**Kick-off: mirrored jewelry box**

The home-decor shops that sell our gold-edged trays and picture frames want a jewelry box to stand beside them. It is for people who keep rings, chains and watches on a dressing table and want the box to be an ornament too. It has a hinged lid and mirrors on its sides and top. Its visible edges are gold. It should catch light from more than four sides and have no square glass corners for a hand to knock against.

Targets:

- Shut, no larger than 300 x 220 mm in plan and 120 mm high.
- Clear space below the lid at least 200 x 140 mm, measured across the middle, and 45 mm deep.
- Empty mass no more than 2.5 kg. It is carried about with up to 1.5 kg inside.
- The lid lifts with no more than 5 N at its front edge and stands open by itself. Dressers stand against walls, so allow 60 mm behind the box for the open lid.
- Open and empty, the box stands without being held.
- The open lid survives a 25 N push backwards at its edge while the other hand steadies the box. The shut lid survives an 80 N lean from a hand.
- With the lid shut, no screw or nail heads show outside.
- It lives in dry rooms and is wiped with glass cleaner. The inside must not scratch jewelry or tarnish silver.

We expect to sell 3,000 a year, made in a few batches. Ex-works cost should stay under $20.

We are makers of home ornaments. This volume won't pay for moulds, and we don't work glass ourselves, so any pane must arrive ready to fit.

**Design reasoning**

**Eight flat faces**

The brief wants light from more than four sides and no square glass corners. A round box would do it, but needs bent mirrors. A regular octagon uses flat panes, but at the 220 mm depth limit, with about 17 mm of wall and lining a side, it leaves 186 mm inside, and I need 200 mm. So I take a rectangle of 260 x 192 mm and cut 39 mm off each corner at 45 degrees. That gives faces of 182, 114 and 55 mm, and every joint is mitred at 22.5 degrees.

For loads I allow some margin: 30 N on the open lid's edge, 100 N on the shut lid and 20 N of contents.

**What holds the glass**

A box of glass alone would need metal corner strips, and hinges that grip the panes. I prefer a carcass that takes screws, with the mirrors as cladding. Solid wood costs more and moves: 170 mm across the grain, at 0.25% for each 1% of moisture, moves 1.7 mm over a 4% swing. That is more than the 1.5 mm of room I give the top mirror. MDF stays flatter, machines cleanly and takes paint, so it also serves the $20 aim.

The walls are 12 mm sheet. A 2.5 mm hinge screw in the middle of the edge has 4.75 mm of board on each side; in 6 mm sheet it would have 1.75 mm and could split it. The base is 15 mm sheet. A 5 mm rebate round it leaves a 10 mm gold band below and a raised floor above, and the walls stand round that floor. At 750 kg/m³ the base weighs about 0.44 kg, low down, where it steadies the open box. A painted steel bar of 180 x 40 x 6 mm, 0.34 kg, helps it from a recess under the front of the floor. It lies just behind the front wall, where the board is 15 mm thick; only the recess's front corners reach about 3 mm under the corner walls, where 3.5 mm of the 10 mm band is left above them. The recess takes away 0.04 kg of MDF.

A rim and a lid frame, each 10 mm high, make the other two gold bands. Built from mitred strips, they would have sixteen more joints to fill before painting. I rout each whole as a ring, turned over once, with 2 mm radii in the inside corners for the cutter. A 3.7 mm lip goes round the outside of the walls with 0.3 mm of room. Rebates locate every wall and a strap clamps the glue joints, so no pins go through the painted bands.

**Where to part it**

Parting the box halfway up would leave only 33 mm of depth below and add about 0.28 kg to the lid, which would then take about 5 N to lift. I put the top of the rim at 72 mm. The lined space below is 226 x 158 x 55 mm.

The lid panel is 6 mm MDF, rebated to a 4 mm edge. A 12 mm panel would add about 0.2 kg, all of it behind the base when the lid is open. The lid comes to 0.75 kg and the body to 1.55 kg.

**Opening and stopping**

Two stock 25 mm brass butt hinges sit 54 mm either side of the middle. Their axis lies 2 mm inside the rear face, so the 4 mm knuckles end flush with it. The rear mirror strip ends 3.2 mm above the axis and swings about 1.1 mm clear of the rim. The screws are hidden between the shut leaves. The lower ones pass through the rim into the wall.

The lid's centre of mass lies about 94 mm forward of the axis and 21 mm above it, so it crosses the axis at about 77 degrees. Any stop beyond that holds the lid open by weight. I choose 95 degrees: the top edge then reaches 190 sin 5° + 29.2 cos 5° − 2 = 44 mm behind the box.

The stop has to take 30 N x 190 mm = 5,700 N·mm. If the hinges did it, their screws, 10 mm from the rim's rear edge, would share 570 N, or over 140 N each, pulling straight out of an MDF edge. Instead, two polyester ribbons run from the end walls to the lid, 115 mm from screw to screw. Their screws sit 27 mm behind the middle; any nearer the hinges, the taut ribbons would rub on the corner linings. The end walls have pilots on both sides of the middle, so that one pattern serves both ends; only their felt is handed. Taut, the ribbons pull about 36 mm from the axis: 5,700 / (2 x 36) = 79 N each, plus 3 N from the lid's weight. Their 3 mm screws take this in shear. The hinges keep a plain force of about 75 N each and no moment. A single ribbon would load one screw with over 160 N and twist the lid.

Shut, the lid rests on two 1 mm felt dots at the front. Its walls stand 1 mm clear of the rim, so paint doesn't strike paint.

**Glass and lining**

The seventeen panes are 3 mm bevelled mirror, bought to size with straight edges only. They weigh about 0.67 kg; 6 mm glass would double that and take the box to about 3.0 kg, over the limit. Each lies on 0.5 mm of neutral-cure silicone, since acid-cure attacks silvering. The walls sit 4 mm behind the bands, so the gold stands 0.5 mm proud of the glass. Gold paint shows in the open seams, which saves corner trim.

The lining is 1 mm self-adhesive felt, dyed through, with acid-free adhesive for the silver's sake. Steel-rule dies are cheap enough for 3,000 boxes. Flat panels avoid the handwork of velvet wrapped on card.

**Order of assembly**

The body walls are glued to each other and round the base, and the rim goes on top. The lid walls are glued round the panel, and the frame over them. Both carcasses are filled, sanded, sealed and sprayed gold whole, with nothing to mask. Then come the lining and the dots. Hinges and ribbons are screwed to the lid first, then to the body with the lid open. The mirrors follow on spacers and are taped while they cure. The steel bar is bedded in the same silicone from below, and the base felt goes over it last.

**Check against the brief**

- Light and corners: met, eight mirrored sides that meet at 135 degrees.
- Size: met, 260 x 192 x 100 mm with hinges and felt.
- Inside: met with the lid open, 226 x 158 x 55 mm between the linings and 220 mm between the ribbons' washers. To be tested with it shut, when the slack ribbons may loop (226 − 200) / 2 = 13 mm in from each end. From the middle of the end walls they would have to be 155 mm long and would loop about 35 mm in, which leaves about 156 mm clear. As placed, they have 115 − 65 − 41 = 9 mm more than the way down to the floor and up again, and loop about 10 mm in, which leaves about 205 mm. They are soft and lie on or beside the jewelry, so a trial must show how they hang.
- Mass: not shown yet. The parts as drawn come to 2.3 kg by calculation, which leaves 0.2 kg for the silicone, the paint and the damper named below. These must be added up, and a finished box is to be weighed.
- Contents: met. Lifted by its walls, the box hangs 28 N of contents, base and steel on some 8,900 mm² of glue, about 0.003 MPa; MDF holds about 0.5 MPa across its thickness.
- Lift: met, 7.4 N x 94 / 190 = 3.7 N.
- Lid stands open: met, 18 degrees past balance. Room behind: met, 44 mm. A millimetre of ribbon changes the angle by 1.6 degrees and the reach by about 5 mm.
- Open box stands: met. The lid's centre is 123 mm behind the middle, and the steel adds 0.3 kg 58 mm ahead of it, so the whole box's is (0.75 x 123 − 0.3 x 58) / 2.3 = 33 mm behind it, and the felt reaches 94 mm.
- Push on the open lid: to be tested. I estimate that a ribbon screw holds about 130 N against 82 N from its ribbon.
- Lean on the shut lid: to be tested. The glass is stiffer than the panel and takes about three quarters of the bending. For 100 N on a 100 mm strip over the 160 mm span that is about 20 MPa, roughly half of what plain glass breaks at. The test must also show how far the felt dots squash.
- No heads showing: met; only the hinge knuckles show, at the rear.
- Scratching and tarnish: the felt and its adhesive are chosen for this, but the ribbons' washers and screw heads are bare metal; to be tested with silver.
- Glass cleaner: to be tested on the gold paint and at the open seams, where it can reach the edges of the silvering.
- Cost: not shown. Parts, panes and labour must be priced for our batches against the $20 before release. MDF, paint, stock hardware, ribbon stays and flat felt serve it; the steel bar adds to it.

Two weak spots need more work. Without a steadying hand and without the steel, the open box would tip at about 3.7 N on the lid's top edge. The steel adds no more than 0.3 kg, since the damper shares the 0.5 kg that the mass limit leaves a box without either. Set 58 mm ahead of the middle, with the lid's edge 258 mm up, it adds only 0.3 x 9.81 x (94 + 58) / 258 = 1.7 N. The box still tips at about 5.4 N, so knocks on the open lid must be tested. Nothing damps the lid, so it must be lowered by hand. It can fall on fingers, so it needs a damper that resists only closing; one that fits, and its cost, have to be worked out.

The grip stays open too. The frame gives the fingers only a small ledge: it stands 1.5 mm proud of the glass's bevelled edge, and its chamfer takes 0.5 mm of that away. If a trial shows that fingers slip, the frame needs a notch or a tab at the front.

The others I accept. The lid's mirror strips hang on silicone alone, with no seat under them. The ribbons' upper screws lie 7 mm from the felt on the lid's ceiling and need an offset screwdriver.

**A falling lid**

The model that follows has no damper yet. That holds up release, because the lid can hurt someone. So do the knocks on the open lid until they are tested, since a box that tips can hurt too, and the trial of the ribbons, which hang in space that the brief wants clear. The mass and the cost must be shown before release too.

design.py (build123d, millimetres) builds the pieces and their assembly, and ends with product, the parts list, where each made piece names the folder of its shop programs. Its other words: bodies: what moves as one, the first standing still; joins: how the copies of a body hold; joints: a tree, each at 0 in the pose drawn; holds_by: the pair that keeps a setting, or hand, or load; stops: copies that meet at the end of a range; order: each copy with the way it comes from, and how far; show: about six seconds of the product at work; slings: cloth or cord fast to two bodies; carries: the load of its use; yearly: how many are made in a year; spec: the ratings, loads, sizes and flows of such a product.

FILE: design.py
"""Octagonal jewelry box: a gold-painted MDF carcass, clad in bevelled mirrors, with a hinged lid."""
from math import radians, sqrt, tan

from build123d import *


LENGTH, WIDTH, HEIGHT = 260, 192, 100
CORNER = 39                 # cut off each corner at 45 degrees
MITRE = 22.5
BAND = 10                   # height of the three gold bands
EDGE_BREAK = 0.5
PARTING_Z = 72              # top of the rim
FRAME_WIDTH = 10
INSIDE_R = 2                # the router leaves round inside corners

# Carcass. An inset is measured from the bands' outer faces.
# A thick base and walls and a thin lid panel steady the open box.
BASE, WALL, PANEL = 15, 12, 6  # MDF sheets
WALL_INSET = 4              # the bands stand just proud of the glass
FIT = 0.3                   # room a side in rebates and hinge recesses
HOUSING = 2                 # the walls stand this deep in rim, lid frame and lid panel

# A steel bar under the front of the floor helps to steady the open box. It is bedded in silicone, but drawn touching
BAR_LENGTH, BAR_WIDTH, BAR = 180, 40, 6
BAR_Y = 58                  # ahead of the middle, just behind the front wall
BAR_ROOM, BAR_BED = 1, 0.5  # room a side, so that square ends clear the recess's round corners; silicone

# Mirrors. Each lies on 0.5 of silicone and has room for it, but is drawn touching
GLASS = 3
BEVEL, STRIP_BEVEL, BEVEL_DEPTH = 3, 2, 1
SEAM = 1                    # open joint between neighbours
MIRROR_HEIGHT, STRIP_HEIGHT = 50, 15.5
MIRROR_GAP = 0.5            # under the band above
TOP_GAP = 0.75              # round the top mirror

# Self-adhesive felt: the lining, a sheet under the base, and two dots that the lid shuts on
FELT, BASE_FELT_INSET = 1, 2
BUMPER_D, BUMPER_X, BUMPER_INSET = 8, 75, 11.5

# Two brass butt hinges 25 x 25 in the parting at the rear, and their screws
HINGE_X, HINGE_LENGTH = 54, 25
LEAF_WIDTH, LEAF = 12.5, 2
LEAF_GAP, HINGE_PLAY = 0.2, 0.1          # a shut leaf's face from the axis; play at the knuckles
KNUCKLE_R, KNUCKLE_LENGTH = 2, 9
HINGE_PIN_D, COUNTERSINK = 2, 5.5        # ISO 15065 countersinks keep the heads below the leaves' faces
SCREW_D, SCREW_LENGTH, SCREW_PITCH = 2.5, 16, 15
PILOT_D, WALL_PILOT, LID_PILOT = 1.8, 11, 15.5    # depths from the walls' edges

# Two ribbon stays, screwed to the end walls under cup washers
OPEN_ANGLE = 95                          # the ribbons are taut here
STAY_Y = 27                              # behind the middle; any more, and taut ribbons rub on the corner liners
STAY_Z, LID_STAY_Z = 58, 82              # heights of their screws
RIBBON_WIDTH, RIBBON, TAIL = 10, 0.5, 6  # the tail runs past the screw and is turned under
SAG, LOOP_R = 10, 2                      # how a slack ribbon hangs
CUP_D, CUP, CUP_BORE = 9, 2, 3.2
STAY_SCREW_D, STAY_SCREW_LENGTH = 3, 12
STAY_PILOT_D, STAY_PILOT = 2.1, 8.5

# Sizes that follow
LONG_FACE, END_FACE, CORNER_FACE = LENGTH - 2 * CORNER, WIDTH - 2 * CORNER, CORNER * sqrt(2)
INSIDE = WALL_INSET + WALL
LIP, SPIGOT_INSET = WALL_INSET - FIT, INSIDE + FIT
WALL_Z, RIM_Z, FRAME_Z = FELT + BAND, PARTING_Z - BAND, HEIGHT - BAND
FLOOR_Z, LID_Z = FELT + BASE, PARTING_Z + FELT
WALL_HEIGHT, LID_WALL_HEIGHT = RIM_Z + HOUSING - WALL_Z, FRAME_Z + HOUSING - LID_Z
LINER_Z = FLOOR_Z + FELT
LINER_HEIGHT, LID_LINER_HEIGHT = PARTING_Z - LINER_Z, FRAME_Z - FELT - PARTING_Z  # their edges meet and keep dust out
AXIS_Y, AXIS_Z = WIDTH / 2 - KNUCKLE_R, LID_Z - LEAF - LEAF_GAP  # the knuckles are flush with the rear face
RIM_RECESS, RECESS_LENGTH = PARTING_Z - AXIS_Z + LEAF_GAP + LEAF, HINGE_LENGTH + 2 * FIT
SCREW_Y, HEAD_SINK = WIDTH / 2 - WALL_INSET - WALL / 2, COUNTERSINK / 2 - SCREW_D
HINGE_XS = [-HINGE_X, HINGE_X]
SCREW_XS = [x + side * SCREW_PITCH / 2 for x in HINGE_XS for side in (-1, 1)]
STAY_END, LID_STAY_END = (Vector(0, STAY_Y - AXIS_Y, z - AXIS_Z) for z in (STAY_Z, LID_STAY_Z))
STAY_LENGTH = round((LID_STAY_END.rotate(Axis.X, -OPEN_ANGLE) - STAY_END).length)  # from screw to screw

# The middle of each outer face: x runs along it, y points into the box.
FRONT, REAR = Pos(0, -WIDTH / 2), Pos(0, WIDTH / 2) * Rot(Z=180)
ENDS = [Pos(side * LENGTH / 2, 0) * Rot(Z=side * 90) for side in (1, -1)]
CORNERS = [Pos(sx * (LENGTH - CORNER) / 2, sy * (WIDTH - CORNER) / 2) * Rot(Z=angle)
           for sx, sy, angle in ((1, -1, 45), (1, 1, 135), (-1, 1, 225), (-1, -1, 315))]


def face_length(face, inset):
    return face - 2 * inset * tan(radians(MITRE))


def outline(inset):
    """Corners of the plan at an inset, anticlockwise from the front face's right end."""
    x, y = LENGTH / 2 - inset, WIDTH / 2 - inset
    a, b = face_length(LONG_FACE, inset) / 2, face_length(END_FACE, inset) / 2
    return [(a, -y), (x, -b), (x, b), (a, y), (-a, y), (-x, b), (-x, -b), (-a, -y)]


def octagon(inset, radius=0):
    with BuildSketch() as plan:
        Polygon(*outline(inset), align=None)
        if radius:
            fillet(plan.vertices(), radius)
    return plan.sketch


def bar_recess():
    with BuildSketch() as plan:
        with Locations((0, -BAR_Y)):
            RectangleRounded(BAR_LENGTH + 2 * BAR_ROOM, BAR_WIDTH + 2 * BAR_ROOM, INSIDE_R)
    return plan.sketch


def make_base():
    with BuildPart() as base:
        extrude(octagon(0), BAND)
        chamfer(base.edges().group_by(Axis.Z)[-1], EDGE_BREAK)
        extrude(octagon(SPIGOT_INSET), BASE)  # the walls stand round this raised floor
        extrude(bar_recess(), BAR + BAR_BED, mode=Mode.SUBTRACT)
    return base.part


def make_steel_bar():
    with BuildPart() as bar:
        Box(BAR_LENGTH, BAR_WIDTH, BAR, align=(Align.CENTER, Align.CENTER, Align.MIN))
    return bar.part


def ring(width, rebate):
    """A gold band whose lip goes round the top of the walls."""
    with BuildPart() as band:
        extrude(octagon(0), BAND)
        chamfer(band.edges().filter_by(Plane.XY), EDGE_BREAK)
        extrude(octagon(width, INSIDE_R), BAND, mode=Mode.SUBTRACT)
        extrude(octagon(LIP, INSIDE_R), rebate, mode=Mode.SUBTRACT)
    return band.part


def make_rim():
    """Flush with the walls inside, so that the lining goes in past it."""
    with BuildPart() as rim:
        add(ring(INSIDE, HOUSING))
        with BuildSketch(Plane.XY.offset(BAND)):  # hinge recesses
            with Locations(*[(x, (WIDTH - INSIDE) / 2) for x in HINGE_XS]):
                Rectangle(RECESS_LENGTH, INSIDE)
        extrude(amount=-RIM_RECESS, mode=Mode.SUBTRACT)
        with Locations(*[(x, SCREW_Y) for x in SCREW_XS]):
            Hole(PILOT_D / 2)
    return rim.part


def make_lid_frame():
    return ring(FRAME_WIDTH, PANEL)


def make_lid_panel():
    with BuildPart() as panel:
        with BuildSketch(Plane.XY.offset(HOUSING)):
            add(octagon(WALL_INSET, INSIDE_R))
        extrude(amount=PANEL - HOUSING)
        extrude(octagon(SPIGOT_INSET), HOUSING)  # spigot between the lid walls
    return panel.part


def wall(face, height):
    """A strip with both ends mitred; its outer face is y = 0."""
    with BuildPart() as strip:
        with BuildSketch():
            Trapezoid(face_length(face, WALL_INSET), WALL, 90 - MITRE, align=(Align.CENTER, Align.MIN))
        extrude(amount=height)
    return strip.part


def make_front_wall():
    return wall(LONG_FACE, WALL_HEIGHT)


def make_rear_wall():
    with BuildPart() as rear:
        add(make_front_wall())
        with Locations(*[(x, WALL / 2, WALL_HEIGHT) for x in SCREW_XS]):  # pilots
            Hole(PILOT_D / 2, WALL_PILOT)
    return rear.part


def end_wall(height, stay_z):
    with BuildPart() as end:
        add(wall(END_FACE, height))
        # Pilots for the stay's screw on both sides, so that the wall fits either end
        with Locations(*[Pos(x, WALL, stay_z) * Rot(X=-90) for x in (-STAY_Y, STAY_Y)]):
            Hole(STAY_PILOT_D / 2, STAY_PILOT)
    return end.part


def make_end_wall():
    return end_wall(WALL_HEIGHT, STAY_Z - WALL_Z)


def make_corner_wall():
    return wall(CORNER_FACE, WALL_HEIGHT)


def make_lid_front_wall():
    return wall(LONG_FACE, LID_WALL_HEIGHT)


def make_lid_rear_wall():
    with BuildPart() as rear:
        add(make_lid_front_wall())
        with Locations(*[Pos(x, WALL / 2) * Rot(X=180) for x in SCREW_XS]):  # pilots
            Hole(PILOT_D / 2, LID_PILOT)
    return rear.part


def make_lid_end_wall():
    return end_wall(LID_WALL_HEIGHT, LID_STAY_Z - LID_Z)


def make_lid_corner_wall():
    return wall(CORNER_FACE, LID_WALL_HEIGHT)


def felt_sheet(inset):
    with BuildPart() as sheet:
        extrude(octagon(inset, INSIDE_R), FELT)
    return sheet.part


def make_pad():
    return felt_sheet(INSIDE + FIT)


def make_base_felt():
    return felt_sheet(BASE_FELT_INSET)


def liner_length(face):
    return round(face_length(face, INSIDE + FELT))


def liner(face, height, stay=None):
    """A flat felt panel for one wall, butted to its neighbours; its back is y = 0."""
    with BuildPart() as panel:
        with BuildSketch(Plane.XZ):
            Rectangle(liner_length(face), height, align=(Align.CENTER, Align.MIN))
            if stay:
                with Locations(stay):
                    Circle(CUP_BORE / 2, mode=Mode.SUBTRACT)
        extrude(amount=-FELT)
    return panel.part


def make_long_liner():
    return liner(LONG_FACE, LINER_HEIGHT)


def make_right_end_liner():
    return liner(END_FACE, LINER_HEIGHT, (STAY_Y, STAY_Z - LINER_Z))


def make_left_end_liner():
    return liner(END_FACE, LINER_HEIGHT, (-STAY_Y, STAY_Z - LINER_Z))


def make_corner_liner():
    return liner(CORNER_FACE, LINER_HEIGHT)


def make_lid_long_liner():
    return liner(LONG_FACE, LID_LINER_HEIGHT)


def make_lid_right_end_liner():
    return liner(END_FACE, LID_LINER_HEIGHT, (STAY_Y, LID_STAY_Z - PARTING_Z))


def make_lid_left_end_liner():
    return liner(END_FACE, LID_LINER_HEIGHT, (-STAY_Y, LID_STAY_Z - PARTING_Z))


def make_lid_corner_liner():
    return liner(CORNER_FACE, LID_LINER_HEIGHT)


def make_bumper():
    with BuildPart() as dot:
        with BuildSketch():
            Circle(BUMPER_D / 2)
        extrude(amount=FELT)
    return dot.part


def pane(shape, bevel):
    """Bevelled mirror glass; its silvered back is z = 0."""
    with BuildPart() as glass:
        extrude(shape, GLASS)
        front = glass.faces().sort_by(Axis.Z)[-1]
        chamfer(front.edges(), bevel, BEVEL_DEPTH, reference=front)
    return glass.part


def mirror_length(face):
    return round(face_length(face, WALL_INSET) - SEAM)


def make_body_mirror(face):
    return pane(Rectangle(mirror_length(face), MIRROR_HEIGHT), BEVEL)


def make_lid_mirror(face):
    return pane(Rectangle(mirror_length(face), STRIP_HEIGHT), STRIP_BEVEL)


def make_top_mirror():
    return pane(octagon(FRAME_WIDTH + TOP_GAP), BEVEL)


def leaf_plate():
    """A hinge leaf that lies below the axis, up to its knuckles; the axis is x."""
    with BuildPart() as plate:
        with BuildSketch(Plane.XY.offset(-LEAF_GAP)):
            with Locations((0, -LEAF_WIDTH)):
                Rectangle(HINGE_LENGTH, LEAF_WIDTH - KNUCKLE_R - HINGE_PLAY, align=(Align.CENTER, Align.MIN))
        extrude(amount=-LEAF)
        with Locations(*[(side * SCREW_PITCH / 2, SCREW_Y - AXIS_Y, -LEAF_GAP) for side in (-1, 1)]):
            CounterSinkHole(SCREW_D / 2 + HINGE_PLAY, COUNTERSINK / 2, counter_sink_angle=90)
    return plate.part


def knuckle():
    with BuildSketch() as section:
        Circle(KNUCKLE_R)
        with Locations((0, -LEAF_GAP)):
            Rectangle(KNUCKLE_R + HINGE_PLAY, LEAF, align=Align.MAX)
    return section.sketch


def make_hinge_body_leaf():
    """The two outer knuckles carry the pin."""
    with BuildPart() as leaf:
        with BuildSketch(Plane.YZ):
            add(knuckle())
        extrude(amount=HINGE_LENGTH / 2, both=True)
        Box(KNUCKLE_LENGTH + 2 * HINGE_PLAY, LEAF_WIDTH, LEAF_WIDTH, mode=Mode.SUBTRACT)
        Cylinder(HINGE_PIN_D / 2, HINGE_LENGTH, rotation=(0, 90, 0))
        add(leaf_plate())
    return leaf.part


def make_hinge_lid_leaf():
    with BuildPart() as leaf:
        with BuildSketch(Plane.YZ):
            add(knuckle())
            Circle((HINGE_PIN_D + HINGE_PLAY) / 2, mode=Mode.SUBTRACT)
        extrude(amount=KNUCKLE_LENGTH / 2, both=True)
        add(leaf_plate())
    return leaf.part


def make_screw(d, length):
    """Countersunk wood screw, its head 2 d across; the top of the head is z = 0."""
    with BuildPart() as screw:
        with BuildSketch(Plane.XZ):
            Polygon((0, 0), (0, -length), (d / 2, 1.2 * d - length), (d / 2, -d / 2), (d, 0), align=None)
        revolve(axis=Axis.Z)
    return screw.part


def make_cup_washer():
    with BuildPart() as cup:
        with BuildSketch():
            Circle(CUP_D / 2)
        extrude(amount=CUP)
        fillet(cup.edges().group_by(Axis.Z)[-1], CUP / 2)
        with Locations((0, 0, CUP)):
            CounterSinkHole(CUP_BORE / 2, STAY_SCREW_D, counter_sink_angle=90)
    return cup.part


def slack_line(low):
    """A ribbon in the shut box: down from the lid, past the lower washer, and up the wall. The lining is y = 0."""
    y = 1.5 * RIBBON
    with BuildLine() as line:
        FilletPolyline((y, LID_STAY_Z + TAIL), (y, LID_STAY_Z - TAIL), (SAG, STAY_Z + TAIL), (SAG, low),
                       (y, low), (y, STAY_Z + TAIL), radius=LOOP_R)
    return line.wire()


def make_stay():
    # Its ends are clamped in line with the taut ribbon, but drawn upright
    low = LINER_Z + (slack_line(LINER_Z).length - STAY_LENGTH - 2 * TAIL) / 2  # just clear of the floor
    line = slack_line(low)
    with BuildPart() as stay:
        with BuildSketch(Plane.YZ):
            trace(line, RIBBON)
            with Locations((RIBBON / 2, STAY_Z), (RIBBON / 2, LID_STAY_Z)):  # the ends are doubled
                Rectangle(RIBBON, 2 * TAIL)
        extrude(amount=RIBBON_WIDTH / 2, both=True)
        with Locations(*[Pos(0, 2 * RIBBON, z) * Rot(X=-90) for z in (STAY_Z, LID_STAY_Z)]):
            Hole(CUP_BORE / 2, 2 * RIBBON)
    return stay.part


if __name__ == "__main__":
    body_wall, lid_wall = Pos(0, WALL_INSET, WALL_Z), Pos(0, WALL_INSET, LID_Z)
    body_glass = Pos(0, WALL_INSET, RIM_Z - MIRROR_GAP - MIRROR_HEIGHT / 2) * Rot(X=90)
    lid_glass = Pos(0, WALL_INSET, FRAME_Z - MIRROR_GAP - STRIP_HEIGHT / 2) * Rot(X=90)
    body_felt, lid_felt = Pos(0, INSIDE, LINER_Z), Pos(0, INSIDE, PARTING_Z)
    hinges = [Pos(x, AXIS_Y, AXIS_Z) for x in HINGE_XS]
    screws = [Pos(x, SCREW_Y, AXIS_Z) * Rot(X=turn) * Pos(Z=-LEAF_GAP - HEAD_SINK)
              for turn in (0, 180) for x in SCREW_XS]
    stays = [face * Pos(x, INSIDE + FELT) for face, x in zip(ENDS, (STAY_Y, -STAY_Y))]
    cups = [at * Pos(0, 2 * RIBBON, z) * Rot(X=-90) for z in (STAY_Z, LID_STAY_Z) for at in stays]
    assembly = Compound(children=[
        Pos(Z=FELT) * make_base(),  # Base-1
        Pos(0, -BAR_Y, FELT + BAR_BED) * make_steel_bar(),  # Steel bar-1
        FRONT * body_wall * make_front_wall(),  # Front wall-1
        REAR * body_wall * make_rear_wall(),  # Rear wall-1
        *[face * body_wall * make_end_wall() for face in ENDS],  # End wall
        *[face * body_wall * make_corner_wall() for face in CORNERS],  # Corner wall
        Pos(Z=RIM_Z) * make_rim(),  # Rim-1
        FRONT * lid_wall * make_lid_front_wall(),  # Lid front wall-1
        REAR * lid_wall * make_lid_rear_wall(),  # Lid rear wall-1
        *[face * lid_wall * make_lid_end_wall() for face in ENDS],  # Lid end wall
        *[face * lid_wall * make_lid_corner_wall() for face in CORNERS],  # Lid corner wall
        Pos(Z=FRAME_Z) * make_lid_panel(),  # Lid panel-1
        Pos(Z=FRAME_Z) * make_lid_frame(),  # Lid frame-1
        *[face * body_glass * make_body_mirror(LONG_FACE) for face in (FRONT, REAR)],  # Long mirror
        *[face * body_glass * make_body_mirror(END_FACE) for face in ENDS],  # End mirror
        *[face * body_glass * make_body_mirror(CORNER_FACE) for face in CORNERS],  # Corner mirror
        *[face * lid_glass * make_lid_mirror(LONG_FACE) for face in (FRONT, REAR)],  # Lid long mirror
        *[face * lid_glass * make_lid_mirror(END_FACE) for face in ENDS],  # Lid end mirror
        *[face * lid_glass * make_lid_mirror(CORNER_FACE) for face in CORNERS],  # Lid corner mirror
        Pos(Z=FRAME_Z + PANEL) * make_top_mirror(),  # Top mirror-1
        *[Pos(Z=z) * make_pad() for z in (FLOOR_Z, FRAME_Z - FELT)],  # Pad
        *[face * body_felt * make_long_liner() for face in (FRONT, REAR)],  # Long liner
        ENDS[0] * body_felt * make_right_end_liner(),  # Right end liner-1
        ENDS[1] * body_felt * make_left_end_liner(),  # Left end liner-1
        *[face * body_felt * make_corner_liner() for face in CORNERS],  # Corner liner
        *[face * lid_felt * make_lid_long_liner() for face in (FRONT, REAR)],  # Lid long liner
        ENDS[0] * lid_felt * make_lid_right_end_liner(),  # Lid right end liner-1
        ENDS[1] * lid_felt * make_lid_left_end_liner(),  # Lid left end liner-1
        *[face * lid_felt * make_lid_corner_liner() for face in CORNERS],  # Lid corner liner
        Pos() * make_base_felt(),  # Base felt-1
        *[FRONT * Pos(x, BUMPER_INSET, PARTING_Z) * make_bumper() for x in (-BUMPER_X, BUMPER_X)],  # Bumper
        *[at * make_hinge_body_leaf() for at in hinges],  # Hinge body leaf
        *[at * Rot(Y=180) * make_hinge_lid_leaf() for at in hinges],  # Hinge lid leaf
        *[at * make_screw(SCREW_D, SCREW_LENGTH) for at in screws],  # Hinge screw
        *[at * make_stay() for at in stays],  # Stay
        *[at * make_cup_washer() for at in cups],  # Cup washer
        *[at * Pos(Z=CUP) * make_screw(STAY_SCREW_D, STAY_SCREW_LENGTH) for at in cups],  # Stay screw
    ])


def copies(name, count, first=1):
    return [f"{name}-{first + n}" for n in range(count)]


def made(names, material, finish):
    return {name: {"folder": name.lower().replace(" ", "_"), "material": material, "finish": finish} for name in names}


def bought_mirror(size):
    return {"bought": f"bevelled mirror glass {size} x {GLASS}", "material": "glass", "finish": "chrome"}


def glued(firsts, seconds):
    return [[a, b, "glue"] for a, b in zip(firsts, seconds)]


def put(names, way, travel=30):
    return {"put": names, "from": list(way), "travel": travel}


# Walls, mirrors and liners in their order round the box, and the way each one faces
WALLS = ["Front wall-1", "Corner wall-1", "End wall-1", "Corner wall-2",
         "Rear wall-1", "Corner wall-3", "End wall-2", "Corner wall-4"]
MIRRORS = ["Long mirror-1", "Corner mirror-1", "End mirror-1", "Corner mirror-2",
           "Long mirror-2", "Corner mirror-3", "End mirror-2", "Corner mirror-4"]
LINERS = ["Long liner-1", "Corner liner-1", "Right end liner-1", "Corner liner-2",
          "Long liner-2", "Corner liner-3", "Left end liner-1", "Corner liner-4"]
LID_WALLS, LID_MIRRORS, LID_LINERS = (["Lid " + name.lower() for name in names] for names in (WALLS, MIRRORS, LINERS))
OUTWARD = [Vector(0, -1).rotate(Axis.Z, 2 * MITRE * n) for n in range(8)]
RIM_SCREWS, LID_SCREWS = (copies("Hinge screw", 4, first) for first in (1, 5))
UP, DOWN = (0, 0, 1), (0, 0, -1)
INWARD = [(-1, 0, 0), (1, 0, 0)]  # from the two end walls
GOLD = "#dcb050 paint"
HINGE = {"bought": f"brass butt hinge {HINGE_LENGTH} x {2 * LEAF_WIDTH:g}", "material": "brass C360", "finish": "brass"}

product = {
    "name": "Octagonal mirrored jewelry box",
    "yearly": 3000,

    "pieces": {
        **made(["Base", "Rim", "Lid frame", "Lid panel", "Front wall", "Rear wall", "End wall", "Corner wall",
                "Lid front wall", "Lid rear wall", "Lid end wall", "Lid corner wall"], "MDF", GOLD),
        **made(["Pad", "Long liner", "Right end liner", "Left end liner", "Corner liner", "Lid long liner",
                "Lid right end liner", "Lid left end liner", "Lid corner liner", "Base felt"], "felt", "black felt"),
        "Steel bar": {"bought": f"steel flat {BAR_WIDTH} x {BAR}, cut to {BAR_LENGTH} and painted",
                      "material": "steel", "finish": "#303030 paint"},
        **{name: bought_mirror(f"{mirror_length(face)} x {height}") for name, face, height in (
            ("Long mirror", LONG_FACE, MIRROR_HEIGHT), ("Lid long mirror", LONG_FACE, STRIP_HEIGHT),
            ("End mirror", END_FACE, MIRROR_HEIGHT), ("Lid end mirror", END_FACE, STRIP_HEIGHT),
            ("Corner mirror", CORNER_FACE, MIRROR_HEIGHT), ("Lid corner mirror", CORNER_FACE, STRIP_HEIGHT))},
        "Top mirror": bought_mirror("octagon {} x {}".format(*(s - 2 * (FRAME_WIDTH + TOP_GAP) for s in (LENGTH, WIDTH)))),
        "Hinge body leaf": HINGE, "Hinge lid leaf": HINGE,  # the pin is drawn as part of the body leaf
        "Hinge screw": {"bought": f"WOOD {SCREW_D}x{SCREW_LENGTH}", "material": "steel", "finish": "brass"},
        "Stay": {"bought": f"polyester ribbon {RIBBON_WIDTH} x {RIBBON}, hot-cut to {STAY_LENGTH + 6 * TAIL} and pierced",
                 "material": "fabric", "finish": "black fabric"},
        "Cup washer": {"bought": f"screw cup washer {STAY_SCREW_D} x {CUP_D}", "material": "brass C360", "finish": "brass"},
        "Stay screw": {"bought": f"WOOD {STAY_SCREW_D}x{STAY_SCREW_LENGTH}", "material": "steel", "finish": "brass"},
        "Bumper": {"bought": f"self-adhesive felt dot {BUMPER_D} x {FELT}", "material": "felt", "finish": "black felt"},
    },
    "bodies": {
        "body": ["Base-1"],
        "lid": ["Lid frame-1", "Lid panel-1", "Top mirror-1", "Pad-2", *LID_WALLS, *LID_MIRRORS, *LID_LINERS,
                *copies("Hinge lid leaf", 2), *LID_SCREWS, *copies("Bumper", 2),
                *copies("Cup washer", 2, 3), *copies("Stay screw", 2, 3)],
    },
    "joins": [
        *glued(WALLS, WALLS[1:] + WALLS[:1]), *glued(WALLS, ["Base-1"] * 8), *glued(WALLS, ["Rim-1"] * 8),
        *glued(LID_WALLS, LID_WALLS[1:] + LID_WALLS[:1]), *glued([*LID_WALLS, "Lid frame-1"], ["Lid panel-1"] * 9),
        # neutral-cure silicone; spacers and tape hold the panes while it cures
        *glued([*MIRRORS, *LID_MIRRORS, "Top mirror-1", "Steel bar-1"], [*WALLS, *LID_WALLS, "Lid panel-1", "Base-1"]),
        # the felt's own adhesive
        *glued(LINERS + LID_LINERS, WALLS + LID_WALLS),
        *glued(["Pad-1", "Base felt-1", "Pad-2"], ["Base-1", "Base-1", "Lid panel-1"]),
        *glued(copies("Bumper", 2), ["Lid front wall-1"] * 2),
    ],
    "joints": [{"name": "lid", "type": "hinge", "on": "body", "moves": "lid", "at": [0, AXIS_Y, AXIS_Z],
                "axis": [-1, 0, 0], "range": [0, OPEN_ANGLE], "holds_by": "hand"}],  # past centre, it leans on the stays
    "stops": [{"joint": "lid", "at": 0, "between": ["Bumper-1", "Rim-1"]}],
    # Taut, the ribbons pull 36 from the axis: 30 N on the open lid puts 82 N on each, and no moment on the hinges.
    "slings": [[stay, "body", "lid"] for stay in copies("Stay", 2)],

    "order": [
        {"put": ["Base-1"]},
        *[put([name], way) for name, way in zip(WALLS, OUTWARD)],
        put(["Rim-1"], UP),  # the glued carcass is now filled, sanded and sprayed
        put(["Pad-1"], UP, 60), put(LINERS[::2], UP, 60), put(LINERS[1::2], UP, 60),
        {"group": "lid", "steps": [
            {"put": ["Lid panel-1"]},
            *[put([name], way) for name, way in zip(LID_WALLS, OUTWARD)],
            put(["Lid frame-1"], UP),  # and so is the lid's
            put(["Pad-2"], DOWN), put(LID_LINERS[::2], DOWN), put(LID_LINERS[1::2], DOWN),
            put(copies("Bumper", 2), DOWN),
            *[put([f"Hinge lid leaf-{n}", f"Hinge body leaf-{n}"], DOWN) for n in (1, 2)],
            put(LID_SCREWS, DOWN),  # listed with the hinges shut, but driven with them open
            *[put([name], way) for n, way in enumerate(INWARD, 1)
              for name in (f"Stay-{n}", f"Cup washer-{n + 2}", f"Stay screw-{n + 2}")],
        ]},
        put(["@lid"], UP, 60),
        # The rim's screws and the stays' lower ends are listed with the lid shut, but done with it open
        put(RIM_SCREWS, UP),
        *[put([f"{name}-{n}"], way) for n, way in enumerate(INWARD, 1) for name in ("Cup washer", "Stay screw")],
        *[put([low, high], way) for low, high, way in zip(MIRRORS, LID_MIRRORS, OUTWARD)],
        put(["Top mirror-1"], UP), put(["Steel bar-1"], DOWN), put(["Base felt-1"], DOWN),
    ],
    "show": [{"move": {"lid": OPEN_ANGLE}, "seconds": 2.5}, {"move": {"lid": OPEN_ANGLE}, "seconds": 1},
             {"move": {"lid": 0}, "seconds": 2.5}],
    "carries": [{"on": ["Pad-1"], "newtons": 20}],
    "spec": {"size": [LENGTH, WIDTH, HEIGHT], "grams": 2300,
             "loads": [{"on": "Top mirror-1", "newtons": 100, "way": list(DOWN)},  # a hand leans on the shut lid
                       {"joint": "lid", "newtons": 30}]},  # or pushes the open one back while the other holds the box
}
